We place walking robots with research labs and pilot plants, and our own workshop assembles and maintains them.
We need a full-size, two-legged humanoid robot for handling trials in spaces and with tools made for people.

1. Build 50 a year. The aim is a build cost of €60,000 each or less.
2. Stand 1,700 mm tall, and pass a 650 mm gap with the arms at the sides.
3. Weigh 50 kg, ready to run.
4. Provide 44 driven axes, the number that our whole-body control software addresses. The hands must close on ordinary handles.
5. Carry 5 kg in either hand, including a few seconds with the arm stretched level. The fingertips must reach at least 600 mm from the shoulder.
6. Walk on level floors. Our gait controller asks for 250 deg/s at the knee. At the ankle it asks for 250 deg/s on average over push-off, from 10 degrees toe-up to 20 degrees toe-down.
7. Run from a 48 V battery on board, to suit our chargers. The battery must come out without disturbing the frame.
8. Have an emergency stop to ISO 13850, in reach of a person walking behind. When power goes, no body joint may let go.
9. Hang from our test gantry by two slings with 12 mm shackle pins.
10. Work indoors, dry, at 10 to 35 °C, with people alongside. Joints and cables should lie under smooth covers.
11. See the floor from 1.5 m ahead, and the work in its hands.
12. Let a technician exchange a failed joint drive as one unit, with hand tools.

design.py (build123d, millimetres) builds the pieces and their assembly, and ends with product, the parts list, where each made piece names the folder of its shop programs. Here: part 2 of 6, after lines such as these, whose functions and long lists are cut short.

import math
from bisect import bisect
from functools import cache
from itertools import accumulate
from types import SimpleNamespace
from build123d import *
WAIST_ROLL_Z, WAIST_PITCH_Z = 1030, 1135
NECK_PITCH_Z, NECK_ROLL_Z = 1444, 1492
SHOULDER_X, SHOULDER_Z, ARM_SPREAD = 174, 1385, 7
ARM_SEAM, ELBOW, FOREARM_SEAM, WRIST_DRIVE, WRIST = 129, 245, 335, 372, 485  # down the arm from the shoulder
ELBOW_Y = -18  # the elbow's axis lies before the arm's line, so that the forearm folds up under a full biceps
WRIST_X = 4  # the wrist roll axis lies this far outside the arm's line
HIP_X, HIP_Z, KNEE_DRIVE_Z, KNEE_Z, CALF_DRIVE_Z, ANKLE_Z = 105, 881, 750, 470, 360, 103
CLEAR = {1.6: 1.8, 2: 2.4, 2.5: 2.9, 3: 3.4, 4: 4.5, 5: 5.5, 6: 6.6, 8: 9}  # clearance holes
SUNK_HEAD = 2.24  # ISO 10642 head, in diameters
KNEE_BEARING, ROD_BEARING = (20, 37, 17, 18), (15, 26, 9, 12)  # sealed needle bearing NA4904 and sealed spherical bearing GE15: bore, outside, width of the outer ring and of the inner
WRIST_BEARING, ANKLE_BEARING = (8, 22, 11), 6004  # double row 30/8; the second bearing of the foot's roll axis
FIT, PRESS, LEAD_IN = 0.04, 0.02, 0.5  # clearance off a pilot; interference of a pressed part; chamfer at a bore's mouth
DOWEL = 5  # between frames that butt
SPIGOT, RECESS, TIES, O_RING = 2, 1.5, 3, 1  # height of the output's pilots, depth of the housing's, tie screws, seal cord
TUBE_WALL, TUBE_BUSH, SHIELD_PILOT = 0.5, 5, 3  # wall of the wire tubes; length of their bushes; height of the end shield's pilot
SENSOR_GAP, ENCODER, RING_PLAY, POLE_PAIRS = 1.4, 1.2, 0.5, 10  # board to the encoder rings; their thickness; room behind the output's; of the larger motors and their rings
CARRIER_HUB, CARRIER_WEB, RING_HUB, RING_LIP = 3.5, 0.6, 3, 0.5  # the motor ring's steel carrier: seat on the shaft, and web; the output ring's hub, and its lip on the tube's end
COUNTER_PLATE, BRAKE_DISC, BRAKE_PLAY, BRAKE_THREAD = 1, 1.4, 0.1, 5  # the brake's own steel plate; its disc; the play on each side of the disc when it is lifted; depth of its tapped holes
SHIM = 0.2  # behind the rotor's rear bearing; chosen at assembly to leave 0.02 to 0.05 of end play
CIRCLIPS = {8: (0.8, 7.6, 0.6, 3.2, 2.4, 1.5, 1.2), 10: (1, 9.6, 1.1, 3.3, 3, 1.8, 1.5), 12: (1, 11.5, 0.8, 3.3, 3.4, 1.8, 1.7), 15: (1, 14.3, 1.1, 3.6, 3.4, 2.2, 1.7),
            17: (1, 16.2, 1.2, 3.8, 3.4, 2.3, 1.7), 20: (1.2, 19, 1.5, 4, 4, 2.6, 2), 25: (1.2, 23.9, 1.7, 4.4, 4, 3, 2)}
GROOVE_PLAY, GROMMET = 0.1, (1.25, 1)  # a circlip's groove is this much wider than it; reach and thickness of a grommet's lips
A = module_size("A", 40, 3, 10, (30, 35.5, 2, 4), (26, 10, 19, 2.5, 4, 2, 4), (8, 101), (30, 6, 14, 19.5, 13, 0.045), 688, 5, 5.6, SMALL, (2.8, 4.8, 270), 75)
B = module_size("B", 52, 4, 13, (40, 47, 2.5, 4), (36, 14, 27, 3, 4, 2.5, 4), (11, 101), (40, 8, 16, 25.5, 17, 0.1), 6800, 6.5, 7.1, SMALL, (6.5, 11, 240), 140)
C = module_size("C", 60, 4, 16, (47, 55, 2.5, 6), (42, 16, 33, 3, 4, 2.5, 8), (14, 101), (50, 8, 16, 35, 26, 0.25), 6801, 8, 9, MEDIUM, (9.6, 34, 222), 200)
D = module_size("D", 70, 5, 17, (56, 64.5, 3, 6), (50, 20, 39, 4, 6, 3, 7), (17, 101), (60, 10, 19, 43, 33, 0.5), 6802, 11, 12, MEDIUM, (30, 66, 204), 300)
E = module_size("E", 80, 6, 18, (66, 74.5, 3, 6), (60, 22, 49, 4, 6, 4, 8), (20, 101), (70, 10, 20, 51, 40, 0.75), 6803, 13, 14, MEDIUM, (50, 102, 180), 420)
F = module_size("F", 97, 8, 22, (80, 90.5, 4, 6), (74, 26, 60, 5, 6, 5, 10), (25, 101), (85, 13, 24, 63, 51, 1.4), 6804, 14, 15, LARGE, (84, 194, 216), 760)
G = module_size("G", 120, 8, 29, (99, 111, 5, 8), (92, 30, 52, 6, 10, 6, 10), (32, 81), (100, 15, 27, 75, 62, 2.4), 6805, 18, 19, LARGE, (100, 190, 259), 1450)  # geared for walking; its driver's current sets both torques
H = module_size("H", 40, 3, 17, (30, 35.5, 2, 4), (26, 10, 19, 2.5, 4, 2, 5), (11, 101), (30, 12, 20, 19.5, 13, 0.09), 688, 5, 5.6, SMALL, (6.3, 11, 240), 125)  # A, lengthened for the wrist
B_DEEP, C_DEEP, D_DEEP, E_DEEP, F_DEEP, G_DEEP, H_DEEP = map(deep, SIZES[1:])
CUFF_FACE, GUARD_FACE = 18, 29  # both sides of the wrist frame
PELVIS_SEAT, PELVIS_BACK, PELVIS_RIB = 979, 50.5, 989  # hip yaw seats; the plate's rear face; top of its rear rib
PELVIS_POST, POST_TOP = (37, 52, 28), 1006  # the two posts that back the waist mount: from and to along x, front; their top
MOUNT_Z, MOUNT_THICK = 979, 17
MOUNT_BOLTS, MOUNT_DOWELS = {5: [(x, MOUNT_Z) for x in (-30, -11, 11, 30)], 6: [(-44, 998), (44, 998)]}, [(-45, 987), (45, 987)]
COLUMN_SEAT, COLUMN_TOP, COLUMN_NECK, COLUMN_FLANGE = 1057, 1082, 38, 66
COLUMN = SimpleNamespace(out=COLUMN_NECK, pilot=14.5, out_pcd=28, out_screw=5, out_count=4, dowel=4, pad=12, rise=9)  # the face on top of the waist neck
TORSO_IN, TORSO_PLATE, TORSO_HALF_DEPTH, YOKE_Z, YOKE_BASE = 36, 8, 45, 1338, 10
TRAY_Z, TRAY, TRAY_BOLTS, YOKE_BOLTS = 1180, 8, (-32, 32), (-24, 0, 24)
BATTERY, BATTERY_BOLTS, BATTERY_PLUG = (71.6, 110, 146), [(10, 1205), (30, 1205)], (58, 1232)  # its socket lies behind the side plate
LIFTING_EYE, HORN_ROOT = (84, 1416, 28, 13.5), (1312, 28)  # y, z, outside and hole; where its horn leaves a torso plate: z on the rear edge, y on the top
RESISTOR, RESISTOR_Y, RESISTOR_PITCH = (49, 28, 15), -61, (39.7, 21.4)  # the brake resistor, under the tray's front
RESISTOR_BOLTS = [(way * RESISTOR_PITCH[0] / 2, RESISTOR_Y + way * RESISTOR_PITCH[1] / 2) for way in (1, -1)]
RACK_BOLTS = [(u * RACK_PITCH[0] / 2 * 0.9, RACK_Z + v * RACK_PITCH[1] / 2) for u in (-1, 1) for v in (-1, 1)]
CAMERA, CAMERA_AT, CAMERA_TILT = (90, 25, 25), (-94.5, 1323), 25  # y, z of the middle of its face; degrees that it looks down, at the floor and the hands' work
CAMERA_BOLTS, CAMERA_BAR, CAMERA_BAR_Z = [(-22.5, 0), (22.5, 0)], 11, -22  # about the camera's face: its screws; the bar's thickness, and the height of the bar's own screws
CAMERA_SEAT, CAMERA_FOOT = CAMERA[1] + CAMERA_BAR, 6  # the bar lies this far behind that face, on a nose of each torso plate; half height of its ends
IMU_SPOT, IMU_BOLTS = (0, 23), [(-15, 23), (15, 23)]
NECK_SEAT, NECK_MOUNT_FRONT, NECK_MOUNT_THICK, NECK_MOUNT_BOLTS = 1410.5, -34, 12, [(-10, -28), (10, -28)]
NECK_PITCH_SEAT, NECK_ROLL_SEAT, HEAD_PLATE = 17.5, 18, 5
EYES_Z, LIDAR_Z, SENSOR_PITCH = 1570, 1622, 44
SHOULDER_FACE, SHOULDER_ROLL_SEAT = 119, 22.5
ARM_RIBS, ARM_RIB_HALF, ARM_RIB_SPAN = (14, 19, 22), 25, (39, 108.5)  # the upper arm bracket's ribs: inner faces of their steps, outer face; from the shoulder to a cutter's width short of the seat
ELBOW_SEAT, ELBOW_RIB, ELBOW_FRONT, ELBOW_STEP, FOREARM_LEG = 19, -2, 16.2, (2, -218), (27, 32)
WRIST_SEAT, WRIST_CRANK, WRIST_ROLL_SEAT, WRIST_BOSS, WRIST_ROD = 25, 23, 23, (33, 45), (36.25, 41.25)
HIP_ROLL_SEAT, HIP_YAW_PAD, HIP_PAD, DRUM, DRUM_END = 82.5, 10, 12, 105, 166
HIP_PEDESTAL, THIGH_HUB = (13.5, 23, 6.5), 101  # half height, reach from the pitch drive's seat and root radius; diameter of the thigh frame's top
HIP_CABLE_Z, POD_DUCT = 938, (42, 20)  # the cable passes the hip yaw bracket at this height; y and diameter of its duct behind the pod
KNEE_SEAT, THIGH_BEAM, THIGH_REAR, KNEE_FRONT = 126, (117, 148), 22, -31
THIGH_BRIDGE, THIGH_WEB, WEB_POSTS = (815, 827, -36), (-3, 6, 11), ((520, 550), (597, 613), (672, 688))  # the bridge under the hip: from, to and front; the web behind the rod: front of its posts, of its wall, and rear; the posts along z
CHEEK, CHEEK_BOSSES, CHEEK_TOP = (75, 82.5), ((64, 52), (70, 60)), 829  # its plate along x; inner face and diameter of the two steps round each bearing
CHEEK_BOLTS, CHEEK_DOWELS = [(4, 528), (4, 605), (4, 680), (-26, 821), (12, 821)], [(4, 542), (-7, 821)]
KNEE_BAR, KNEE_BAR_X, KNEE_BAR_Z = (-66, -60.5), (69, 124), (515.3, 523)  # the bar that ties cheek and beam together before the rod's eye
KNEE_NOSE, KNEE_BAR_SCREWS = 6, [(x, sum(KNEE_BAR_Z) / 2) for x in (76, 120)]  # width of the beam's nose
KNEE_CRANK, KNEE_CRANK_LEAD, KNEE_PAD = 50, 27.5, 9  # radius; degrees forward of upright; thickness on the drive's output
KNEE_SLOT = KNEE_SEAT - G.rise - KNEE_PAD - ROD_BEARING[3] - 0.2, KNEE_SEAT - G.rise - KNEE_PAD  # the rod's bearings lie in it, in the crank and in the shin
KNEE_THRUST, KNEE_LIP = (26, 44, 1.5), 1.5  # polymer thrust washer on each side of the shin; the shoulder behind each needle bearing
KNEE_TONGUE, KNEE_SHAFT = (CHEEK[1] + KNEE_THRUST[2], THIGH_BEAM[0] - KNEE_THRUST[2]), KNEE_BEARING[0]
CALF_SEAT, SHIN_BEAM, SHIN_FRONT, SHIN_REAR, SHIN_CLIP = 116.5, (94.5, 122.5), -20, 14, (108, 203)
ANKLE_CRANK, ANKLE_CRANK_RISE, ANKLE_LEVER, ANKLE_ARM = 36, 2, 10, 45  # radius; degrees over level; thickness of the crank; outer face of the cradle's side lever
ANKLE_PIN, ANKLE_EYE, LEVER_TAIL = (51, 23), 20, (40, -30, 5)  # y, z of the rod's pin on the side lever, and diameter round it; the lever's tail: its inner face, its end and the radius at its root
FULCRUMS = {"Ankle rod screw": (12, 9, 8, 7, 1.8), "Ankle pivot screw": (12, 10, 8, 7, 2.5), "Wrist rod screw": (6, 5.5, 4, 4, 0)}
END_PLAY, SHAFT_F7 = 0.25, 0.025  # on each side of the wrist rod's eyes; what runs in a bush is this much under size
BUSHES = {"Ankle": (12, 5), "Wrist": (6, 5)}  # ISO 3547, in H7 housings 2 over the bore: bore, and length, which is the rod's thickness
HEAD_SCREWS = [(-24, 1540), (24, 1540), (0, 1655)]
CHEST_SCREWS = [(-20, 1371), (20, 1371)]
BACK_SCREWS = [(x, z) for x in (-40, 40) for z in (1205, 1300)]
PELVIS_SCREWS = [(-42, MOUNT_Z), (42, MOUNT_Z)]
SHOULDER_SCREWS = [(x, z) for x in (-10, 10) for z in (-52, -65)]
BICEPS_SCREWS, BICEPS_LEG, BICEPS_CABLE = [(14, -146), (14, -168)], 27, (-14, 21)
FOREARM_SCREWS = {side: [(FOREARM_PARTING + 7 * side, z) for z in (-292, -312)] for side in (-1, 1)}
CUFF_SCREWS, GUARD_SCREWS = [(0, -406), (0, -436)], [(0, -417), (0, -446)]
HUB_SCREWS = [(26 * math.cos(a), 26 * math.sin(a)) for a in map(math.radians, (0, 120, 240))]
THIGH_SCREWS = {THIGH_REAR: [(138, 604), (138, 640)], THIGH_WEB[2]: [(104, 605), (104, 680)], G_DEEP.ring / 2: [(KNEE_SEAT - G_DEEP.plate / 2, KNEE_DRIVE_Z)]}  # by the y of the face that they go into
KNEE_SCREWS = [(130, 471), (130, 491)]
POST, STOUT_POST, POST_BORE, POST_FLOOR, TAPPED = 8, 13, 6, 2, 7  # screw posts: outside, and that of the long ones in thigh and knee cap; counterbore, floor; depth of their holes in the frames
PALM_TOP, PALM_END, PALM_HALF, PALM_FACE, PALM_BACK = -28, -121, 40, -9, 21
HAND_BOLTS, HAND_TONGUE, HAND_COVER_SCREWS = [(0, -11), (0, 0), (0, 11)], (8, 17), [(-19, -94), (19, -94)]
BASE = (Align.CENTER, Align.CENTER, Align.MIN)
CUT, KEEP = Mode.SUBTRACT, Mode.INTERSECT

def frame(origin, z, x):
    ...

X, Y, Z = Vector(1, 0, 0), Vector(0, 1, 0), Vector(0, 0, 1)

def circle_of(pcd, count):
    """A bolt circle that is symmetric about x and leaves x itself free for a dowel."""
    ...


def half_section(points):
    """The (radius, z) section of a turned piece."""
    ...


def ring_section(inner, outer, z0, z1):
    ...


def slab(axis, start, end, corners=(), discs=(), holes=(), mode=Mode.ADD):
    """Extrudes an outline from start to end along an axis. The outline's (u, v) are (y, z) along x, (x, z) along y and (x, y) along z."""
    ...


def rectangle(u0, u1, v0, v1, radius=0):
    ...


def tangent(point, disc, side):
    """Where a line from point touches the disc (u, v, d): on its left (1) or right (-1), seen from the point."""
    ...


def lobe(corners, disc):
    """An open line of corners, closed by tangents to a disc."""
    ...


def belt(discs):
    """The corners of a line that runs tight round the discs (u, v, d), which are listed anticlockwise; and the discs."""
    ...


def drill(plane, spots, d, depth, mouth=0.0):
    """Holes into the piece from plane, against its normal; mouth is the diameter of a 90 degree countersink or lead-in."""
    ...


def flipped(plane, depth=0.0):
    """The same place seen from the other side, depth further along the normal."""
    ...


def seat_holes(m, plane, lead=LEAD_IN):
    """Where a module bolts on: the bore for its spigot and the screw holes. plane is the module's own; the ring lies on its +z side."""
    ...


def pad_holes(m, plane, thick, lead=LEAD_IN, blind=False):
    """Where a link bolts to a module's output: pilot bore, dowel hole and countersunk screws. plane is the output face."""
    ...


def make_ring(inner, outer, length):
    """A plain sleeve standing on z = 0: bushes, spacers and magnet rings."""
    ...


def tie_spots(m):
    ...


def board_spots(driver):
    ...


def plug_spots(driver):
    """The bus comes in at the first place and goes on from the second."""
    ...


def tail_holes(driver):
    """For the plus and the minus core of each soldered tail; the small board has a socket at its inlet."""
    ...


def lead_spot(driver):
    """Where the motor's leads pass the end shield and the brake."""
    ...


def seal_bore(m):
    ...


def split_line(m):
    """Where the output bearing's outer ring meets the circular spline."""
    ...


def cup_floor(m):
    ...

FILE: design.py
def make_output_flange(m):
    """The bearing's inner ring with its rollers and lip seal drawn as one; it carries the pilot, the dowel and the tapped holes of the output."""
    low, r, v, bore, pilot = split_line(m), m.out / 2, -0.3 * split_line(m), m.tube / 2 + 0.02, (m.pilot - FIT) / 2
    round_cup = [] if m.lip else [(0.3 * m.teeth, cup_floor(m) + 0.5), (m.teeth / 2 + 0.5, cup_floor(m) + 0.5)]
    with BuildPart() as flange:
        revolve(half_section([(bore, cup_floor(m)), (0.3 * m.teeth, cup_floor(m)), *round_cup, (0.3 * m.teeth if m.lip else m.teeth / 2 + 0.5, low + 0.3),
                              (r, low + 0.3), (r, low / 2 - v), (r + v, low / 2), (r, low / 2 + v), (r, m.rise - 0.3), (r - 0.3, m.rise), (pilot, m.rise), (pilot, m.rise + SPIGOT - 0.3),
                              (pilot - 0.3, m.rise + SPIGOT), (bore, m.rise + SPIGOT)]), Axis.Z)
        drill(Plane.XY.offset(m.rise), circle_of(m.out_pcd, m.out_count), m.out_screw, m.rise)
        with Locations((-m.out_pcd / 2, 0, m.rise)):
            Cylinder(m.dowel / 2, 3, align=BASE)
    return flange.part


def make_circular_spline(m):
    top, step, groove = split_line(m), RECESS - m.gear, seal_bore(m) / 2 + O_RING / 2
    inside = [(groove - 1.5, step), (groove - 1.5, step + m.lip), (m.teeth / 2 + 0.1, step + m.lip)] if m.lip else [(m.teeth / 2 + 0.1, step)]
    with BuildPart() as spline:
        revolve(half_section([(m.teeth / 2 + 0.1, top), (m.d / 2, top), (m.d / 2, -m.gear), (m.stator / 2, -m.gear), (m.stator / 2, step), (groove + 0.7, step), (groove + 0.7, step + 0.8),
                              (groove - 0.7, step + 0.8), (groove - 0.7, step), *inside]), Axis.Z)
        drill(flipped(Plane.XY, -m.gear), tie_spots(m), m.seat_screw, m.gear + top)
    return spline.part


def make_flexspline(m):
    r, top, mouth = m.teeth / 2, cup_floor(m), m.mouth
    with BuildPart() as cup:
        revolve(half_section([(m.tube / 2 + 0.5, top), (r - 0.8, top), (r, top - 0.8), (r, mouth), (r - 0.5, mouth), (r - 0.5, top - 1), (r - 1, top - 0.5), (0.3 * m.teeth, top - 0.5),
                              (0.3 * m.teeth, top - 1.5), (m.tube / 2 + 0.5, top - 1.5)]), Axis.Z)
    return cup.part


def make_wave_generator(m):
    """The cam with its thin ball bearing. Two flats in its bore take the shaft's torque; it lies between their ends and a circlip."""
    low = m.mouth
    with BuildPart() as cam:
        slab("z", low, m.cam, discs=[(0, 0, m.teeth - 1.2)])
        revolve(ring_section(0.76 * m.teeth, 0.86 * m.teeth, low, low + 1), Axis.Z, mode=CUT)
        over_flats(m.shaft, m.flats, low, m.cam, FIT)
    return cam.part


def make_o_ring(m):
    with BuildPart() as ring:
        Torus((seal_bore(m) + O_RING) / 2, O_RING / 2)
    return ring.part


def make_stator(m):
    """Lamination stack with its potted end windings."""
    top, low, end, r, gap = m.stack_top, m.stack_top - m.stack, (m.winding - m.stack) / 2, m.stator / 2 - 0.02, m.air_gap / 2
    with BuildPart() as stator:
        revolve(half_section([(gap, low), (gap + 0.8, low), (gap + 0.8, low - end), (r - 2, low - end), (r - 2, low), (r, low), (r, top), (r - 2, top), (r - 2, top + end),
                              (gap + 0.8, top + end), (gap + 0.8, top), (gap, top)]), Axis.Z)
    return stator.part


def make_rotor(m):
    with BuildPart() as rotor:
        revolve(ring_section(m.rotor, m.air_gap - 1.2, m.stack_top - m.stack, m.stack_top), Axis.Z)
    return rotor.part


def brake_sizes(m):
    """Its front face, and the diameters of its nose, its disc and the disc's hub."""
    nose = min(m.air_gap, m.brake)
    return m.bed + m.brake_length, nose, nose - (2 if m.d < 55 else 4), m.collar + (1.6 if m.d < 55 else 3)


def make_brake_body(m):
    """The nose holds the counter plate and the disc; armature, springs and coil lie round the end shield's hub. The board's two screws draw it onto the shield's floor."""
    (front, nose, disc, neck), r, pilot, lead = brake_sizes(m), m.brake / 2, (hub(m) + FIT) / 2, m.driver.lead
    bore, pocket, plate = neck / 2 + 0.3, disc / 2 + 0.3, front - COUNTER_PLATE
    armature, step = plate - BRAKE_DISC - 2 * BRAKE_PLAY, [(r, m.back), (nose / 2, m.back)] * (nose < m.brake)
    with BuildPart() as brake:
        revolve(half_section([(pilot, m.bed), (r, m.bed), *step, (nose / 2, front), (bore, front), (bore, plate), (pocket, plate), (pocket, armature), (bore, armature), (bore, m.back), (pilot, m.back)]), Axis.Z)
        drill(flipped(Plane.XY, m.bed), board_spots(m.driver), m.driver.screw, BRAKE_THREAD)
        slab("z", m.bed, m.back, rectangle(lead_spot(m.driver)[0] - lead / 2 + 0.2, r + 1, -lead / 2, lead / 2), mode=CUT)
    return brake.part


def over_flats(d, across, low, high, play):
    """The bore of what two flats of a shaft drive."""
    with BuildSketch(Plane.XY.offset(low)) as bore:
        Circle((d + play) / 2)
        Rectangle(across + play, d + 1, mode=Mode.INTERSECT)
    extrude(bore.sketch, high - low, mode=CUT)


def make_brake_disc(m):
    """Its hub slides on the flats of the shaft's collar, so that the armature can press it against the counter plate."""
    front, _, d, neck = brake_sizes(m)
    top, low = front - COUNTER_PLATE - BRAKE_PLAY, m.back + 0.3
    with BuildPart() as disc:
        slab("z", top - BRAKE_DISC, top, discs=[(0, 0, d)])
        slab("z", low, front - 0.2, discs=[(0, 0, neck)])
        over_flats(m.collar, m.collar - 1, low, front, 1.5 * FIT)
    return disc.part


def make_motor_encoder_ring(m):
    """On a turned steel carrier, whose hub is bonded on the shaft against the rear bearing's inner ring. On the larger boards it reaches round the output's ring, and screens it."""
    (inner, outer), bore, neck = (d / 2 for d in m.driver.track), m.shaft / 2 + 0.01, m.shaft / 2 + 1.2
    web = m.rings + ENCODER + (RING_PLAY if m.driver.nonius else -0.1)
    with BuildPart() as ring:
        revolve(half_section([(bore, web), (inner, web), (inner, m.rings), (outer, m.rings), (outer, web + CARRIER_WEB), (neck, web + CARRIER_WEB), (neck, rear_seat(m)), (bore, rear_seat(m))]), Axis.Z)
    return ring.part


def make_output_encoder_ring(m):
    """Two tracks of 32 and 31 pole pairs on a steel hub, whose lip butts on the wire tube's end. z = 0 is its face."""
    r, seat = m.driver.nonius[0] / 2, (m.tube + FIT) / 2
    with BuildPart() as ring:
        revolve(half_section([(m.tube / 2 - TUBE_WALL, 0), (r, 0), (r, ENCODER), (m.tube / 2 + 1, ENCODER), (m.tube / 2 + 1, RING_HUB), (seat, RING_HUB), (seat, RING_LIP), (m.tube / 2 - TUBE_WALL, RING_LIP)]), Axis.Z)
    return ring.part


def make_bearing_shim(m):
    return make_ring(m.race - 3, m.race - 0.2, SHIM)


def make_tube_bush(m):
    return make_ring(m.tube + 0.1, m.bore - FIT, TUBE_BUSH)


def make_grommet(hole, wall, bore):
    """Its skin closes on a cable of that bore, or is left whole as a blank. z = 0 lies on the cap's outside."""
    r, (reach, lip) = hole / 2, GROMMET
    return turned([(bore / 2, -0.6), (r - 1.2, -0.6), (r - 1.2, -wall - lip), (r + reach - 0.7, -wall - lip), (r + reach, -wall), (r, -wall), (r, 0), (r + reach, 0), (r + reach - 0.4, lip), (bore / 2, lip)])


# ---------------------------------------------------------------- joint module: made parts
def hub(m):
    """Outside of the hubs round the rotor's bearings."""
    return m.race + (2.4 if m.d < 55 else 4)


def front_seat(m):
    return RECESS - m.gear - 1


def rear_seat(m):
    return m.shaft_end + CARRIER_HUB


def housing_profile(m):
    """Turned with a solid bulkhead; the room for the end windings is milled round the hub."""
    r, bore, pilot, lip, top = m.d / 2, m.stator / 2, (m.stator - FIT) / 2, m.race / 2 - 1, RECESS - m.gear
    face, seat = front_seat(m) - m.width, m.seat / 2
    return [(lip, top), (pilot - 0.3, top), (pilot, top - 0.3), (pilot, -m.gear), (r - 0.3, -m.gear), (r, -m.gear - 0.3), (r, m.back + 0.3), (r - 0.3, m.back), (bore + 0.4, m.back), (bore, m.back + 0.4),
            (bore, m.stack_top), (bore - 1, m.stack_top), (bore - 1, face), (m.race / 2 + 0.3, face), (seat, face + 0.3), (seat, front_seat(m)), (lip, front_seat(m))]


def motor_housing(m):
    with BuildPart() as housing:
        revolve(half_section(housing_profile(m)), Axis.Z)
        revolve(ring_section(hub(m), m.stator - 2, m.stack_top, m.floor), Axis.Z, mode=CUT)
        drill(flipped(Plane.XY, m.back), tie_spots(m), m.seat_screw + 0.2, -m.gear - m.back)
    return housing.part


def shield_room(m):
    return m.stator - (2 if m.d < 55 else 3)


def post_size(driver):
    return driver.screw + 1.8


def shield_profile(m):
    """Turned with a solid floor and a ridge on its back; the room for the brake is milled round the hub, and the ridge is milled down to two posts for the board."""
    r, pilot, seat, room, lip = m.d / 2, (m.stator - FIT) / 2, m.seat / 2, shield_room(m) / 2, m.race / 2 - 1.5
    face, top, shim = rear_seat(m) + m.width - 0.3, m.back + SHIELD_PILOT, rear_seat(m) - SHIM
    ridge = [m.driver.pcd / 2 + way * (post_size(m.driver) / 2 + 0.3) for way in (1, -1)]
    return [(seat + 0.3, face), (room, face), (room, top), (pilot - 0.3, top), (pilot, top - 0.3), (pilot, m.back), (r - 0.3, m.back), (r, m.back - 0.3), (r, m.shield + 0.3), (r - 0.3, m.shield),
            (ridge[0], m.shield), (ridge[0], m.board), (ridge[1], m.board), (ridge[1], m.shield), (lip, m.shield), (lip, shim), (seat, shim), (seat, face - 0.3)]


def end_shield(m):
    driver = m.driver
    with BuildPart() as shield:
        revolve(half_section(shield_profile(m)), Axis.Z)
        revolve(ring_section(hub(m), shield_room(m), m.bed, m.back), Axis.Z, mode=CUT)
        slab("z", m.board, m.shield, discs=[(0, 0, m.d)], holes=[(u, v, post_size(driver)) for u, v in board_spots(driver)], mode=CUT)
        drill(flipped(Plane.XY, m.shield), tie_spots(m), m.seat_screw + 0.2, m.back - m.shield)
        drill(flipped(Plane.XY, m.board), board_spots(driver), driver.screw + 0.2, m.bed - m.board)
        drill(flipped(Plane.XY, m.shield), [lead_spot(driver)], driver.lead, m.web)
    return shield.part


def shaft_profile(m):
    """The collar stands between the two bearings, and so takes the gear's thrust both ways."""
    r, collar, bore, seat = m.shaft / 2, m.collar / 2, m.bore / 2, (m.rotor - 0.04) / 2
    front, rear, low = front_seat(m) - m.width, rear_seat(m) + m.width, m.stack_top - m.stack
    return [(bore, m.nose), (r - 0.2, m.nose), (r, m.nose - 0.2), (r, front), (collar, front), (collar, m.stack_top), (seat - 0.3, m.stack_top), (seat, m.stack_top - 0.3), (seat, low), (seat + 1, low),
            (seat + 1, low - 0.6), (collar, low - 0.6), (collar, rear), (r, rear), (r, m.shaft_end + 0.3), (r - 0.3, m.shaft_end), (bore, m.shaft_end)]


def circlip_groove(m):
    """Its diameter, and from where to where it runs."""
    thick, groove, *_ = CIRCLIPS[m.shaft]
    return groove, m.cam, m.cam + thick + GROOVE_PLAY


def rotor_shaft(m):
    groove, *span = circlip_groove(m)
    with BuildPart() as shaft:
        revolve(half_section(shaft_profile(m)), Axis.Z)
        revolve(ring_section(groove, m.collar, *span), Axis.Z, mode=CUT)
        for across, low, high in ((m.flats, m.mouth, m.nose), (m.collar - 1, m.shaft_end, brake_sizes(m)[0] + 0.2)):  # flats for the wave generator, and for the brake disc
            for side in (1, -1):
                slab("z", low, high, rectangle(side * across / 2, side * m.shaft, -m.shaft, m.shaft), mode=CUT)
    return shaft.part


def tube_span(m):
    return m.rings + RING_LIP, m.rise + SPIGOT


def wire_tube(m):
    """Bonded in the output flange, and guided by a bush in the shaft's rear end: it shields the cable from the rotor, and in the larger modules carries the output's encoder ring."""
    with BuildPart() as tube:
        revolve(ring_section(m.tube - 2 * TUBE_WALL, m.tube, *tube_span(m)), Axis.Z)
    return tube.part


def cable_bush(m):
    """A bell mouth on the output's pilot: it keeps the cable off the edges of the tube and of the link."""
    bore, r = m.tube / 2 - TUBE_WALL, m.pilot / 2 - 0.2
    with BuildPart() as bush:
        revolve(half_section([(bore, SPIGOT), (r, SPIGOT), (r, m.pad), (r - 0.8, m.pad), (bore, SPIGOT + 0.8)]), Axis.Z)
    return bush.part


def cap_profile(m):
    r, wall, room, hole = m.d / 2, m.driver.cap, m.driver.d / 2 + 0.5, m.driver.eye / 2
    return [(room, m.shield), (r, m.shield), (r, m.shield - m.web + 0.3), (r - 0.3, m.shield - m.web), (room + wall - 0.3, m.shield - m.web), (room + wall - 0.3, m.end + 0.5), (room + wall - 0.8, m.end),
            (hole, m.end), (hole, m.end + wall), (room, m.end + wall)]


def rear_cap(m):
    with BuildPart() as cap:
        revolve(half_section(cap_profile(m)), Axis.Z)
        drill(Plane.XY.offset(m.shield), tie_spots(m), m.seat_screw + 0.2, m.web)
        drill(flipped(Plane.XY, m.end), plug_spots(m.driver), m.driver.plug, m.driver.cap)
    return cap.part


def driver_board(driver):
    with BuildPart() as board:
        slab("z", 0, driver.thick, discs=[(0, 0, driver.d)], holes=[(0, 0, driver.hole), *[(u, v, driver.screw + 0.2) for u, v in board_spots(driver)], *tail_holes(driver)])
    return board.part


# ---------------------------------------------------------------- frames
def tap_from(axis, at, way, spots, d=3, depth=TAPPED, mouth=0.0):
    """Holes into the face that lies at that place on an axis and looks along way; spots as for slab."""
    normal = {"x": X, "y": Y, "z": Z}[axis] * way
    for u, v in spots:
        drill(Plane({"x": (at, u, v), "y": (u, at, v), "z": (u, v, at)}[axis], z_dir=normal), [(0, 0)], d, depth, mouth)


def sunk_holes(axis, at, way, spots, d, depth):
    tap_from(axis, at, way, spots, CLEAR[d], depth, SUNK_HEAD * d)


def angle_bracket(a, b, height, face, way, root, lead=LEAD_IN):
    """From the output of a module of size a (z = 0) to the seat of one of size b, whose axis runs along x at that height and whose mounting face lies at x = face."""
    thick, (x0, x1) = a.pad, sorted((face, face + way * b.plate))
    foot = 0 if height > 0 else thick
    slab("z", 0, thick, *lobe([(x0, root), (x1, root), (x1, -root), (x0, -root)], (0, 0, a.out + 2)))
    slab("x", x0, x1, *lobe([(root, thick - foot), (root, foot), (-root, foot), (-root, thick - foot)], (0, height, b.ring)))
    pad_holes(a, Plane.XY, thick, lead)
    seat_holes(b, frame((face, 0, height), X * way, Z))


def hip_yaw_seat(x):
    return frame((x, 0, PELVIS_SEAT), -Z, X if x > 0 else -X)


WAIST_ROLL_SEAT = frame((0, PELVIS_BACK + E_DEEP.plate, WAIST_ROLL_Z), -Y, Z)


def make_pelvis_plate():
    low, (inner, half, front), rib = PELVIS_SEAT - E.plate, PELVIS_POST, PELVIS_BACK - 11
    u, v = tangent((70, -24), (HIP_X, 0, E.d + 1), -1)
    with BuildPart() as plate:
        slab("z", low, PELVIS_SEAT + 4, [(-u, v), (-70, -24, 8), (70, -24, 8), (u, v), (HIP_X, 40), (half, PELVIS_BACK), (-half, PELVIS_BACK), (-HIP_X, 40)], [(x, 0, E.d + 1) for x in (-HIP_X, HIP_X)], [(0, 0, 30)])
        slab("z", low, PELVIS_RIB, [(-half, PELVIS_BACK), (-half, front), (-inner, front), (-inner, rib, 6.5), (inner, rib, 6.5), (inner, front), (half, front), (half, PELVIS_BACK)])
        for side in (1, -1):
            slab("z", low, POST_TOP, rectangle(side * inner, side * half, front, PELVIS_BACK))
        slab("z", PELVIS_SEAT, PELVIS_RIB, discs=[(x, 0, E.d + 3) for x in (-HIP_X, HIP_X)], mode=CUT)
        for x in (-HIP_X, HIP_X):
            seat_holes(E, hip_yaw_seat(x))
        for d, spots in MOUNT_BOLTS.items():
            tap_from("y", PELVIS_BACK, 1, spots, d, 17)
        tap_from("y", PELVIS_BACK, 1, MOUNT_DOWELS, DOWEL - PRESS, 7)
    return plate.part


def make_waist_mount():
    """A collar under the roll drive stiffens it; two rows of screws and two dowels hold it to the pelvis plate's rib and posts."""
    low, half, back = PELVIS_SEAT - E.plate, PELVIS_POST[1], PELVIS_BACK + MOUNT_THICK
    with BuildPart() as mount:
        slab("y", PELVIS_BACK, back, rectangle(-half, half, low, POST_TOP), holes=[(0, WAIST_ROLL_Z, E.d + 1)])
        slab("y", PELVIS_BACK, PELVIS_BACK + E_DEEP.plate, *lobe([(half, POST_TOP), (half, low), (-half, low), (-half, POST_TOP)], (0, WAIST_ROLL_Z, E_DEEP.ring)))
        seat_holes(E_DEEP, WAIST_ROLL_SEAT)
        for d, spots in MOUNT_BOLTS.items():
            sunk_holes("y", back, 1, spots, d, MOUNT_THICK)
        tap_from("y", PELVIS_BACK, -1, MOUNT_DOWELS, DOWEL + 0.02, 7)
        tap_from("y", back, 1, PELVIS_SCREWS, 3, 10)
    return mount.part


def make_waist_roll_bracket():
    with BuildPart() as bracket:
        angle_bracket(E, E_DEEP, PELVIS_BACK + E_DEEP.plate - E.rise, COLUMN_SEAT - WAIST_ROLL_Z, 1, 36)
    return bracket.part


def waist_neck_profile():
    top, neck, pilot = COLUMN_TOP - COLUMN_SEAT - E.rise, COLUMN_NECK / 2, (COLUMN.pilot - FIT) / 2
    return [(E.pilot / 2 + LEAD_IN, 0), (COLUMN_FLANGE / 2, 0), (COLUMN_FLANGE / 2, E.pad - 2), (COLUMN_FLANGE / 2 - 2, E.pad), (neck, E.pad), (neck, top), (pilot, top), (pilot, top + SPIGOT - 0.3),
            (pilot - 0.3, top + SPIGOT), (6, top + SPIGOT), (6, SPIGOT + 1), (E.pilot / 2, SPIGOT + 1), (E.pilot / 2, LEAD_IN)]


def make_waist_neck():
    top = Plane.XY.offset(COLUMN_TOP - COLUMN_SEAT - E.rise)
    with BuildPart() as neck:
        revolve(half_section(waist_neck_profile()), Axis.Z)
        drill(flipped(Plane.XY), [(-E.out_pcd / 2, 0)], E.dowel + 0.02, 5)
        drill(Plane.XY.offset(E.pad), circle_of(E.out_pcd, E.out_count), CLEAR[E.out_screw], E.pad, SUNK_HEAD * E.out_screw)
        drill(top, circle_of(COLUMN.out_pcd, COLUMN.out_count), COLUMN.out_screw, 11)
        drill(top, [(-COLUMN.out_pcd / 2, 0)], COLUMN.dowel - PRESS, 7)
    return neck.part


def make_waist_pitch_bracket():
    with BuildPart() as bracket:
        angle_bracket(COLUMN, E_DEEP, WAIST_PITCH_Z - COLUMN_TOP, TORSO_IN - E.rise, 1, 26, lead=0)
        slab("z", 0, COLUMN.pad, rectangle(-4, 4, 0, COLUMN_NECK), mode=CUT)  # cable way
    return bracket.part


CAMERA_PLANE = frame((0, *CAMERA_AT), Z.rotate(Axis.X, CAMERA_TILT), X)


def torso_outline(low):
    """Its front edge leans out to a nose, on which the camera's bar lies."""
    half, tip = TORSO_HALF_DEPTH, CAMERA_PLANE.from_local_coords((0, CAMERA_SEAT, CAMERA_BAR_Z + CAMERA_FOOT))
    root = tip.Z + (tip.Y + half) / math.tan(math.radians(CAMERA_TILT))
    return [(half, low), (half, YOKE_Z), (-half, YOKE_Z), (tip.Y, tip.Z), (-half, root, 20), (-half, low)]

def torso_plate(side, corners, discs):
    """A side of the torso's cage: it carries the battery on its inside and the computer or the power board on its outside. A horn ends in an eye for the gantry's sling."""
    inside, outside = side * TORSO_IN, side * (TORSO_IN + TORSO_PLATE)
    eye, (low, front) = LIFTING_EYE[:3], HORN_ROOT
    slab("x", *sorted((inside, outside)), corners, discs)
    slab("x", *sorted((inside, outside)), *lobe([(TORSO_HALF_DEPTH - 4, YOKE_Z + 12, 6), (TORSO_HALF_DEPTH - 4, YOKE_Z, 5.5), (front, YOKE_Z), (front, low - 12), (TORSO_HALF_DEPTH, low - 12), (TORSO_HALF_DEPTH, low, 20)], eye))
    tap_from("x", outside, side, [eye[:2]], LIFTING_EYE[3], TORSO_PLATE, LIFTING_EYE[3] + 2)
    slab("x", *sorted((inside, outside)), rectangle(-24, 22, 1218, 1302, 9), mode=CUT)
    tap_from("x", outside, side, [(y, TRAY_Z + TRAY / 2) for y in TRAY_BOLTS] + BATTERY_BOLTS, CLEAR[4], TORSO_PLATE, SUNK_HEAD * 4)
    tap_from("z", YOKE_Z, 1, [((inside + outside) / 2, y) for y in YOKE_BOLTS], 4, 11)
    tap_from("y", TORSO_HALF_DEPTH, 1, [spot for spot in BACK_SCREWS if spot[0] * side > 0])
    drill(frame(CAMERA_PLANE.from_local_coords(((inside + outside) / 2, CAMERA_SEAT, CAMERA_BAR_Z)), -CAMERA_PLANE.y_dir, X), [(0, 0)], 3, 9)


def make_torso_main_plate():
    with BuildPart() as plate:
        torso_plate(1, *lobe(torso_outline(TRAY_Z), (0, WAIST_PITCH_Z, E.out + 2)))
        pad_holes(E, frame((TORSO_IN, 0, WAIST_PITCH_Z), X, Z), TORSO_PLATE)
        sunk_holes("x", TORSO_IN, -1, RACK_BOLTS, 3, TORSO_PLATE)
    return plate.part


def make_torso_side_plate():
    with BuildPart() as plate:
        torso_plate(-1, torso_outline(TRAY_Z - 2), ())
        tap_from("x", -TORSO_IN - TORSO_PLATE, -1, RACK_BOLTS, 3, TORSO_PLATE)
    return plate.part


def make_battery_tray():
    with BuildPart() as tray:
        front, back = RESISTOR_Y - RESISTOR[1] / 2 - 1, BATTERY[1] - TORSO_HALF_DEPTH - 4
        slab("z", TRAY_Z, TRAY_Z + TRAY, [(-TORSO_IN, back), (-TORSO_IN, front, 8), (TORSO_IN, front, 8), (TORSO_IN, back)])
        tap_from("z", TRAY_Z, -1, RESISTOR_BOLTS, 3, TRAY)
        slab("z", TRAY_Z, TRAY_Z + TRAY, rectangle(-20, 20, -28, 36, 9), mode=CUT)
        for side in (1, -1):
            tap_from("x", side * TORSO_IN, side, [(y, TRAY_Z + TRAY / 2) for y in TRAY_BOLTS], 4, 11)
    return tray.part


def shoulder_seat(side):
    return frame((side * (SHOULDER_FACE - D.rise), 0, SHOULDER_Z), X * side, Z)


def make_shoulder_yoke():
    seat, top, half = SHOULDER_FACE - D.rise, YOKE_Z + YOKE_BASE, D.d / 2
    with BuildPart() as yoke:
        slab("z", YOKE_Z, top, rectangle(-seat - D.plate, seat + D.plate, -half, half))
        for side in (1, -1):
            slab("x", *sorted((side * seat, side * (seat + D.plate))), rectangle(-half, half, YOKE_Z, SHOULDER_Z), [(0, SHOULDER_Z, D.d)])
            slab("z", YOKE_Z, top, rectangle(side * 54, side * 98, -20, 20, 9), mode=CUT)
            seat_holes(D, shoulder_seat(side))
            sunk_holes("z", top, 1, [(side * (TORSO_IN + TORSO_PLATE / 2), y) for y in YOKE_BOLTS], 4, YOKE_BASE)  # flush, since the shoulder drives go in over them
        sunk_holes("z", YOKE_Z, -1, NECK_MOUNT_BOLTS, 4, YOKE_BASE)
        tap_from("z", YOKE_Z, -1, IMU_BOLTS, 3, YOKE_BASE)
    return yoke.part


NECK_YAW_SEAT = frame((0, 0, NECK_SEAT), Z, -Y)


def make_neck_mount():
    front, back = NECK_MOUNT_FRONT, NECK_MOUNT_FRONT + NECK_MOUNT_THICK
    with BuildPart() as mount:
        slab("y", front, back, rectangle(-25, 25, YOKE_Z + YOKE_BASE, NECK_SEAT + A.plate))
        slab("z", NECK_SEAT, NECK_SEAT + A.plate, *lobe([(25, back), (25, front), (-25, front), (-25, back)], (0, 0, A.d)))
        seat_holes(A, NECK_YAW_SEAT, lead=0)
        tap_from("z", YOKE_Z + YOKE_BASE, -1, NECK_MOUNT_BOLTS, 4, 11)
        tap_from("y", front, -1, CHEST_SCREWS, 3, back - front)
    return mount.part


def make_camera_bar():
    """About the middle of the camera's face."""
    front, back, bolt, low, high = CAMERA[1], CAMERA_SEAT, TORSO_IN + TORSO_PLATE / 2, CAMERA_BAR_Z - CAMERA_FOOT, CAMERA_BAR_Z + CAMERA_FOOT
    with BuildPart() as bar:
        slab("y", front, back, [(-46, low, 3), (46, low, 3), (46, high, 3), (28, 7, 3), (-28, 7, 3), (-46, high, 3)])
        slab("y", front, back, rectangle(-15, 15, CAMERA_BAR_Z, 1, 7), mode=CUT)
        sunk_holes("y", front, -1, [(-bolt, CAMERA_BAR_Z), (bolt, CAMERA_BAR_Z)], 3, CAMERA_BAR)
        sunk_holes("y", back, 1, CAMERA_BOLTS, 3, CAMERA_BAR)
    return bar.part


def make_neck_yaw_bracket():
    with BuildPart() as bracket:
        angle_bracket(A, A, NECK_PITCH_Z - NECK_SEAT - A.rise, NECK_PITCH_SEAT, 1, 12)
    return bracket.part


def make_neck_pitch_bracket():
    """On the pitch output: x forward, y up. It rises on one side only, to the roll drive's seat."""
    rise, (x0, x1), centre = NECK_ROLL_Z - NECK_PITCH_Z, (NECK_ROLL_SEAT, NECK_ROLL_SEAT + A.plate), -NECK_PITCH_SEAT - A.rise
    with BuildPart() as bracket:
        slab("z", 0, 5, *lobe([(x0 - 2.5, rise - 10, 2), (x1, rise - 10), (x1, rise + 10), (0, rise + 10)], (0, 0, A.out + 2)))
        slab("x", x0, x1, *lobe([(rise + 10, 0), (rise + 10, 5), (rise - 10, 5), (rise - 10, 0)], (rise, centre, A.d)))
        pad_holes(A, Plane.XY, 5)
        seat_holes(A, frame((x0, rise, centre), X, Z))
    return bracket.part


HEAD_FACE = -NECK_ROLL_SEAT - A.rise


def make_head_frame():
    front = HEAD_FACE - HEAD_PLATE
    with BuildPart() as plate:
        slab("y", front, HEAD_FACE, *lobe([(31, 1536, 8), (31, 1636, 8), (10, 1663, 6), (-10, 1663, 6), (-31, 1636, 8), (-31, 1536, 8)], (0, NECK_ROLL_Z, A.out + 2)))
        slab("y", front, HEAD_FACE, rectangle(-14, 14, 1530, 1638, 8), mode=CUT)
        pad_holes(A, frame((0, HEAD_FACE, NECK_ROLL_Z), -Y, Z), HEAD_PLATE)
        tap_from("y", HEAD_FACE, 1, HEAD_SCREWS, 3, HEAD_PLATE)
        tap_from("y", HEAD_FACE, 1, [(side * SENSOR_PITCH / 2, z) for side in (1, -1) for z in (EYES_Z, LIDAR_Z)], CLEAR[3], HEAD_PLATE)
    return plate.part


def make_shoulder_bracket():
    with BuildPart() as bracket:
        angle_bracket(D, D_DEEP, SHOULDER_X - SHOULDER_FACE, SHOULDER_ROLL_SEAT, 1, 21)
    return bracket.part


UPPER_ARM_FACE = SHOULDER_ROLL_SEAT + D.rise


def make_upper_arm_bracket():
    """On the shoulder roll output: x runs down the arm. Two ribs, stepped round the yaw drive, make a channel of its back."""
    with BuildPart() as bracket:
        angle_bracket(D, C_DEEP, -UPPER_ARM_FACE, ARM_SEAM - C.rise, 1, 18)
        for inner in ARM_RIBS:
            low = round(math.sqrt((C.d / 2 + 0.5) ** 2 - inner ** 2) - UPPER_ARM_FACE, 1)
            for side in (1, -1):
                slab("z", low, 1, rectangle(*ARM_RIB_SPAN, side * inner, side * ARM_RIB_HALF))
        drill(Plane.XY.offset(D.pad), [(-z, x) for x, z in SHOULDER_SCREWS], 3, D.pad)
        slab("z", 0, D.pad, rectangle(44, 68, -3.5, 3.5, 3.4), mode=CUT)  # cable way
    return bracket.part


ELBOW_SEAT_PLANE = frame((ELBOW_SEAT, ELBOW_Y, -ELBOW), X, Z)


def make_left_elbow_bracket():
    """Its leg runs down behind the elbow drum, so that the forearm can fold up in front of it."""
    outer, pad, ring = ELBOW_SEAT + C_DEEP.plate, -ARM_SEAM - C.pad, (ELBOW_Y, -ELBOW, C_DEEP.ring)
    heel, notch = (BICEPS_LEG, -ELBOW - 8), 14 - ELBOW  # the forearm's lip comes down into the notch
    with BuildPart() as bracket:
        slab("z", pad, -ARM_SEAM, *lobe([(outer, ELBOW_FRONT), (outer, BICEPS_LEG), (ELBOW_RIB, BICEPS_LEG)], (0, 0, C.out + 2)))
        slab("x", ELBOW_SEAT, outer, [(ELBOW_FRONT, -ARM_SEAM), (BICEPS_LEG, -ARM_SEAM), (*heel, 20), tangent(heel, ring, 1), ring[:2], (ELBOW_Y, notch), (ELBOW_FRONT, notch, 3.5)], [ring])
        slab("x", ELBOW_RIB, ELBOW_SEAT, rectangle(ELBOW_FRONT, BICEPS_LEG, 5 - ELBOW, -ARM_SEAM))
        slab("x", outer - ELBOW_STEP[0], outer, rectangle(ELBOW_Y - C.d, FAR, pad - 2, 0), mode=CUT)  # room for the cover
        slab("x", outer - ELBOW_STEP[0], outer, rectangle(ELBOW_FRONT - 1, FAR, ELBOW_STEP[1], 0), mode=CUT)
        pad_holes(C, frame((0, 0, -ARM_SEAM), -Z, X), C.pad)
        seat_holes(C_DEEP, ELBOW_SEAT_PLANE)
        tap_from("y", BICEPS_LEG, 1, BICEPS_SCREWS)
    return bracket.part


TWIST_SEAT = frame((0, 0, B.rise - FOREARM_SEAM), -Z, X)


def make_left_forearm_bracket():
    (x0, x1), seat, face, root = FOREARM_LEG, B.rise - FOREARM_SEAM, ELBOW_SEAT + C.rise, 18
    with BuildPart() as bracket:
        slab("x", x0, x1, *lobe([(root, -ELBOW - 35, 20), (root, seat - B_DEEP.plate), (-root, seat - B_DEEP.plate), (-root, seat)], (ELBOW_Y, -ELBOW, C.out + 2)))
        slab("x", face, x0, discs=[(ELBOW_Y, -ELBOW, C.out)])
        slab("z", seat - B_DEEP.plate, seat, *lobe([(x0, root), (x1, root), (x1, -root), (x0, -root)], (0, 0, B_DEEP.ring)))
        slab("x", x0, x1, rectangle(-3.3, 3.3, -ELBOW - 37, -ELBOW - 23, 3.2), mode=CUT)  # cable way
        pad_holes(C, frame((face, ELBOW_Y, -ELBOW), X, Z), x1 - face)
        seat_holes(B_DEEP, TWIST_SEAT)
        tap_from("x", x1, 1, FOREARM_SCREWS[-1] + FOREARM_SCREWS[1], 3, x1 - x0)
    return bracket.part


WRIST_DRIVE_SEAT, WRIST_HUB = frame((WRIST_SEAT, 0, -WRIST_DRIVE), X, Z), WRIST_BOSS[1] - WRIST_BEARING[2]


def make_wrist_frame():
    """Its edge is the dark strip down the forearm; its tongue carries the wrist's bearing under the guard."""
    top, low, (x0, x1), (_, race, width) = -FOREARM_SEAM, 32 - WRIST, WRIST_BOSS, WRIST_BEARING
    with BuildPart() as plate:
        slab("x", CUFF_FACE, GUARD_FACE, [(29, top), (30, -394, 80), (19, low, 3), (-19, low, 3), (-30, -394, 80), (-29, top)])
        slab("z", top - B.pad, top, *lobe([(CUFF_FACE, 19), (CUFF_FACE + 1, 19), (CUFF_FACE + 1, -19), (CUFF_FACE, -19)], (0, 0, B.out + 2)))
        slab("x", CUFF_FACE, WRIST_SEAT, discs=[(0, -WRIST_DRIVE, B.d + 1)], mode=CUT)
        slab("x", GUARD_FACE - 4, x1, rectangle(-9, 9, low - 8, low + 0.1))
        slab("x", GUARD_FACE - 4, GUARD_FACE, [(15.6, low + 1), (15.6, low), (9, low, 6.5), (9, low - 8), (-9, low - 8), (-9, low, 6.5), (-15.6, low), (-15.6, low + 1)])
        slab("x", x0, x1, *lobe([(9, low - 8), (9, low), (-9, low), (-9, low - 8)], (0, -WRIST, race + 4)))
        tap_from("x", x1, 1, [(0, -WRIST)], race - 3, x1 - x0)
        tap_from("x", x1, 1, [(0, -WRIST)], race - PRESS, width, race + 0.6)
        pad_holes(B, frame((0, 0, top), -Z, X), B.pad)
        seat_holes(B, WRIST_DRIVE_SEAT)
        tap_from("x", GUARD_FACE, 1, CUFF_SCREWS + GUARD_SCREWS, 3, GUARD_FACE - CUFF_FACE)
    return plate.part


def fulcrum_holes(name, axis, at, way, spot, depth):
    """The tapped hole for a shoulder screw, and the recess that locates its shoulder."""
    d, _, thread, _, sunk = FULCRUMS[name]
    tap_from(axis, at, way, [spot], thread, depth)
    if sunk:
        tap_from(axis, at, way, [spot], d, sunk)


def crank(m, radius, screw, thick):
    """On a module's output, with the rod's shoulder screw on +x."""
    with BuildPart() as lever:
        slab("z", 0, thick, *belt([(0, 0, m.out), (radius, 0, 1.8 * FULCRUMS[screw][0])]))
        pad_holes(m, Plane.XY, thick)
        fulcrum_holes(screw, "z", thick, 1, (radius, 0), thick)
    return lever.part


def bush_seats(axis, at, way, spots, bore, depth):
    tap_from(axis, at, way, spots, bore + 2, depth, bore + 2.6)


def straight_rod(length, thick, eye, half):
    """A rod along x with an eye at each end; half: the corners of its edge, from an eye up to the middle."""
    edge = half + [(length - u, *rest) for u, *rest in half[::-1]]
    slab("z", 0, thick, edge + [(u, -v, *rest) for u, v, *rest in edge[::-1]], [(0, 0, eye), (length, 0, eye)])


def make_wrist_crank():
    return crank(B, WRIST_CRANK, "Wrist rod screw", B.pad)


def make_wrist_rod():
    (bore, thick), length, eye = BUSHES["Wrist"], WRIST - WRIST_DRIVE, 11
    with BuildPart() as rod:
        straight_rod(length, thick, eye, [(0, eye / 2), (eye, 2.5, 25)])
        bush_seats("z", thick, 1, [(0, 0), (length, 0)], bore, thick)
    return rod.part


def make_wrist_yoke():
    """About the wrist: x outward, y up the arm, z forward."""
    x0, x1, (near, far), root = WRIST_X + H.d / 2 + 0.5, WRIST_BOSS[0] - 0.5, (WRIST_ROLL_SEAT, WRIST_ROLL_SEAT + H_DEEP.plate), 9
    with BuildPart() as yoke:
        slab("x", x0, x1, [(root, far), (-root, far), (-root, 0), (-4.5, -WRIST_CRANK), (4.5, -WRIST_CRANK), (root, 0)], [(0, -WRIST_CRANK, 9)])
        slab("x", x1, WRIST_ROD[0] - END_PLAY, discs=[(0, -WRIST_CRANK, 9)])
        slab("x", x1, WRIST_HUB, discs=[(0, 0, 12.4)])
        slab("z", near, far, *lobe([(x0 - 0.5, root), (x1, root), (x1, -root), (x0 - 0.5, -root)], (WRIST_X, 0, H_DEEP.ring)))
        seat_holes(H_DEEP, frame((WRIST_X, 0, near), Z, X))
        tap_from("x", WRIST_HUB, 1, [(0, 0)], 6, WRIST_HUB - x0)
        fulcrum_holes("Wrist rod screw", "x", WRIST_ROD[0] - END_PLAY, 1, (0, -WRIST_CRANK), WRIST_ROD[0] - END_PLAY - x0)
    return yoke.part


HAND_FACE, HAND_SEAT = -WRIST_ROLL_SEAT - H.rise, PALM_TOP - H.pad


def make_hand_bracket():
    front, (half, end) = HAND_FACE - H.pad, HAND_TONGUE
    with BuildPart() as bracket:
        slab("y", front, HAND_FACE, *lobe([(half, PALM_TOP), (half, HAND_SEAT), (-half, HAND_SEAT), (-half, PALM_TOP)], (0, 0, H.out + 4)))
        slab("z", HAND_SEAT, PALM_TOP, [(-half, front), (half, front), (half, end, 4), (-half, end, 4)])
        pad_holes(H, frame((0, HAND_FACE, 0), -Y, Z), H.pad)
        sunk_holes("z", PALM_TOP, 1, HAND_BOLTS, 3, H.pad)
    return bracket.part


HIP_YAW_FACE = PELVIS_SEAT - E.rise


def make_hip_yaw_bracket():
    """On the yaw output: x backward, z down. Its leg is the dark neck behind the hip drum."""
    height, x0, x1, half, thick = HIP_YAW_FACE - HIP_Z, HIP_ROLL_SEAT - F_DEEP.plate, HIP_ROLL_SEAT, 31, HIP_YAW_PAD
    with BuildPart() as bracket:
        slab("z", 0, thick, *lobe([(x0 - 14, half), (x1, half), (x1, -half), (x0 - 14, -half)], (0, 0, E.out + 8)))
        slab("x", x0, x1, *lobe([(half, 36, 14), (half, 0), (-half, 0), (-half, 36, 14)], (0, height, F_DEEP.ring)))
        slab("y", -half, half, [(x0 - 14, 0), (x1, 0), (x1, thick + 14), (x0, thick + 14), (x0, thick, 12), (x0 - 14, thick)])
        tap_from("x", x1, 1, [(0, HIP_YAW_FACE - HIP_CABLE_Z)], 7.5, F_DEEP.plate)
        pad_holes(E, Plane.XY, thick)
        seat_holes(F_DEEP, frame((x1, 0, height), -X, Z))
    return bracket.part


def make_hip_roll_bracket():
    """On the roll output: x inward, z forward. The pitch drive's seat stands on the middle of its pad, and a pedestal under the thigh's hub backs its neck."""
    height, notch = HIP_ROLL_SEAT - F.rise, 9  # the notches clear the thigh as it swings back
    half, reach, root = HIP_PEDESTAL
    waist = math.sqrt((F.d / 2 + 2 + notch) ** 2 - (height - F.pad - notch) ** 2) - 0.1
    with BuildPart() as bracket:
        slab("z", 0, F.pad, discs=[(0, 0, F.out + 2)])
        slab("x", 0, F.plate, [(waist, 1), (waist, F.pad + notch), (0, height), (-waist, F.pad + notch), (-waist, 1)], [(0, height, F.d + 4)], [(side * waist, F.pad + notch, 2 * notch) for side in (1, -1)])
        slab("x", F.plate, reach, [(half + root, 1), (half + root, F.pad), (half, F.pad, root - 0.01), (half, height), (-half, height), (-half, F.pad, root - 0.01), (-half - root, F.pad), (-half - root, 1)],
             holes=[(0, height, THIGH_HUB + 3)])
        pad_holes(F, frame((0, 0, 0), Z, Y), F.pad)
        drill(flipped(Plane.XY), [(0, -F.out_pcd / 2)], F.dowel + 0.02, 5)  # for the other leg
        seat_holes(F, frame((0, 0, height), X, Z))
    return bracket.part


HIP_PITCH_FACE = frame((HIP_X - F.rise, 0, HIP_Z), -X, Z)
KNEE_DRIVE_SEAT = frame((KNEE_SEAT, 0, KNEE_DRIVE_Z), -X, Z)


def needle_seat(z, face, way, floor):
    """A needle bearing is pressed in from face, which looks along way, against a lip that ends at floor. A deep seat is relieved."""
    _, race, width, _ = KNEE_BEARING
    depth = abs(face - floor) - KNEE_LIP
    tap_from("x", face, way, [(0, z)], race - 6, depth + KNEE_LIP)
    if depth > width:
        tap_from("x", face, way, [(0, z)], race + 1, depth - width)
    tap_from("x", face - way * (depth - width), way, [(0, z)], race - PRESS, width, (race + 2 * LEAD_IN) * (depth <= width))


def web_outline():
    """Three posts for the cheek, and the wall that joins them."""
    front, wall, rear = THIGH_WEB
    bays = [corner for (_, low), (high, _) in zip(WEB_POSTS, WEB_POSTS[1:]) for corner in ((front, low), (wall, low, 8), (wall, high, 8), (front, high))]
    return [(rear, WEB_POSTS[0][0], 5), (front, WEB_POSTS[0][0], 5), *bays, (front, WEB_POSTS[-1][1], 5), (rear, WEB_POSTS[-1][1], 5)]


def knee_nose():
    """The tip of the two noses that reach forward to the knee's bar."""
    return [(KNEE_BAR[1], KNEE_BAR_Z[1]), (KNEE_BAR[1], KNEE_BAR_Z[0]), (KNEE_BAR[1] + 14, KNEE_BAR_Z[0], 9)]


def make_knee_bar():
    """x is along the bar from its middle; z = 0 lies on the noses."""
    (x0, x1), half, thick = KNEE_BAR_X, (KNEE_BAR_Z[1] - KNEE_BAR_Z[0]) / 2, KNEE_BAR[1] - KNEE_BAR[0]
    with BuildPart() as bar:
        slab("z", 0, thick, rectangle((x0 - x1) / 2, (x1 - x0) / 2, -half, half, 1))
        sunk_holes("z", thick, 1, [(x - (x0 + x1) / 2, 0) for x, _ in KNEE_BAR_SCREWS], 2.5, thick)
    return bar.part


def make_left_thigh_frame():
    pad, plate, (x0, x1), root, back = HIP_X - F.rise - HIP_PAD, KNEE_SEAT - G_DEEP.plate, THIGH_BEAM, 27.5, THIGH_REAR
    (low, high, front), ring, (_, wall, rear) = THIGH_BRIDGE, (0, KNEE_DRIVE_Z, G_DEEP.ring), THIGH_WEB
    beam_top = KNEE_DRIVE_Z - G.d / 2 - 10
    with BuildPart() as thigh:
        slab("x", pad, pad + HIP_PAD, *lobe([(back, high + 3, 10), (back, low), (front, low), (front, high)], (0, HIP_Z, THIGH_HUB)))
        slab("x", pad, CHEEK[1], rectangle(-G.d, G.d, low, CHEEK_TOP + 0.3), mode=CUT)
        slab("x", CHEEK[1], KNEE_SEAT, rectangle(front, back, low, high))
        slab("x", plate, KNEE_SEAT, *lobe([(back, high), (front, high)], ring))
        slab("x", plate, KNEE_SEAT, *lobe([(root, beam_top, 25), (root, beam_top - 14), (rear, beam_top - 14, 7), (rear, beam_top - 24), (wall, beam_top - 24), (wall, beam_top - 14, 7), (KNEE_FRONT, beam_top - 14),
                                            (KNEE_FRONT, beam_top, 25)], ring))
        slab("x", plate, KNEE_SEAT, [(0, KNEE_DRIVE_Z), *((G_DEEP.ring / 2 - u, KNEE_DRIVE_Z + v) for u, v in ((6, -26), (0, -8), (0, 8), (6, 26)))])  # a flat for the shell's post
        slab("x", plate, KNEE_SEAT, [(back, high), (back, low - 4, 9), (60, 778), (70, high)], mode=CUT)  # clears the hip roll drive's seat as the leg swings back
        slab("x", x0, x1, [(back, 648, 15), (root, 658, 8), (root, beam_top), (root, beam_top + 20), (KNEE_FRONT, beam_top + 20), (KNEE_FRONT, 658, 8), (-back, 640, 15), (-back, 560, 80), (KNEE_FRONT, 505, 30),
                           (KNEE_FRONT, 462, 8), (-19, KNEE_Z - 19), (19, KNEE_Z + 19), (rear, KNEE_Z + 30, 9), (rear, 545, 80), (back, 595, 60)], [(0, KNEE_Z, 54)])
        slab("x", x0, x0 + KNEE_NOSE, [(-22.5, 552), (-27.5, KNEE_BAR_Z[1], 9), *knee_nose(), (KNEE_FRONT + 0.3, 504, 9), (KNEE_FRONT + 0.3, 490), (0, 504)])
        tap_from("y", KNEE_BAR[1], -1, KNEE_BAR_SCREWS[1:], 2.5, TAPPED + 2)
        slab("x", KNEE_SEAT, x1, discs=[(0, KNEE_DRIVE_Z, G.d + 2)], mode=CUT)
        slab("x", x0 + 5, x1, [(-17, 668, 8), (14, 668, 8), (14, 595, 8), (5, 545, 8), (5, 506, 8), (-23, 506, 8), (-17, 560, 60)], mode=CUT)
        slab("x", CHEEK[1], x0, web_outline())
        needle_seat(KNEE_Z, x1, 1, x0)
        pad_holes(F, HIP_PITCH_FACE, HIP_PAD)
        drill(HIP_PITCH_FACE.offset(HIP_PAD), HUB_SCREWS, 3, TAPPED + 1)
        seat_holes(G_DEEP, KNEE_DRIVE_SEAT)
        tap_from("x", CHEEK[1], -1, CHEEK_BOLTS, 6, 16)
        tap_from("x", CHEEK[1], -1, CHEEK_DOWELS, DOWEL - PRESS, 7)
        for face, spots in THIGH_SCREWS.items():
            tap_from("y", face, 1, spots)
        tap_from("y", KNEE_FRONT, -1, KNEE_SCREWS)
    return thigh.part


def make_left_thigh_cheek():
    """It closes the thigh into a channel and ties the crank's second bearing to the knee's, so that the rod's force bends neither."""
    (inner, face), (_, _, front), rear = CHEEK, THIGH_BRIDGE, THIGH_WEB[2] + 2
    with BuildPart() as cheek:
        slab("x", inner, face, [(front + 2, CHEEK_TOP, 5), (front + 2, 770, 40), (-24, 660, 60), (-22, KNEE_BAR_Z[1], 7), (-40, KNEE_BAR_Z[1]), (-22, 505), (-22, KNEE_Z), (rear, KNEE_Z), (rear, 690, 60), (34, KNEE_DRIVE_Z, 50), (THIGH_REAR - 2, 790, 40), (THIGH_REAR - 2, CHEEK_TOP, 5)])
        (boss, d), (step, wide) = CHEEK_BOSSES
        slab("x", boss, face, discs=[(0, z, d) for z in (KNEE_Z, KNEE_DRIVE_Z)])
        slab("x", step, face, *belt([(0, KNEE_Z, d), (-5, KNEE_Z + 38, wide / 2)]))
        slab("x", step, face, [(-5, KNEE_BAR_Z[1]), *knee_nose(), (-22.5, 497, 9), (-24, KNEE_Z + 6), (-5, KNEE_Z + 6)])
        tap_from("y", KNEE_BAR[1], -1, KNEE_BAR_SCREWS[:1], 2.5, TAPPED + 2)
        slab("x", step, face, *lobe([(-7, 696, 20), (-7, 655, 7), (-23, 655, 7)], (0, KNEE_DRIVE_Z, wide)))
        for z in (KNEE_Z, KNEE_DRIVE_Z):
            needle_seat(z, boss, -1, face)
        sunk_holes("x", inner, -1, CHEEK_BOLTS, 6, face - inner)
        tap_from("x", face, 1, CHEEK_DOWELS, DOWEL + 0.02, face - inner)
    return cheek.part


KNEE_PIN = (-KNEE_CRANK * math.sin(math.radians(KNEE_CRANK_LEAD)), KNEE_CRANK * math.cos(math.radians(KNEE_CRANK_LEAD)))  # y, z from either pivot
CALF_PIN = (ANKLE_CRANK * math.cos(math.radians(ANKLE_CRANK_RISE)), ANKLE_CRANK * math.sin(math.radians(ANKLE_CRANK_RISE)))
ANKLE_ROD_LENGTH = math.dist((CALF_PIN[0], CALF_DRIVE_Z + CALF_PIN[1]), (ANKLE_PIN[0], ANKLE_Z + ANKLE_PIN[1]))
CALF_DRIVE_SEAT = frame((CALF_SEAT, 0, CALF_DRIVE_Z), X, Z)

KNEE_GAP, CRANK_CHEEK = KNEE_SLOT[1] - KNEE_SLOT[0], KNEE_SLOT[0] - KNEE_TONGUE[0]
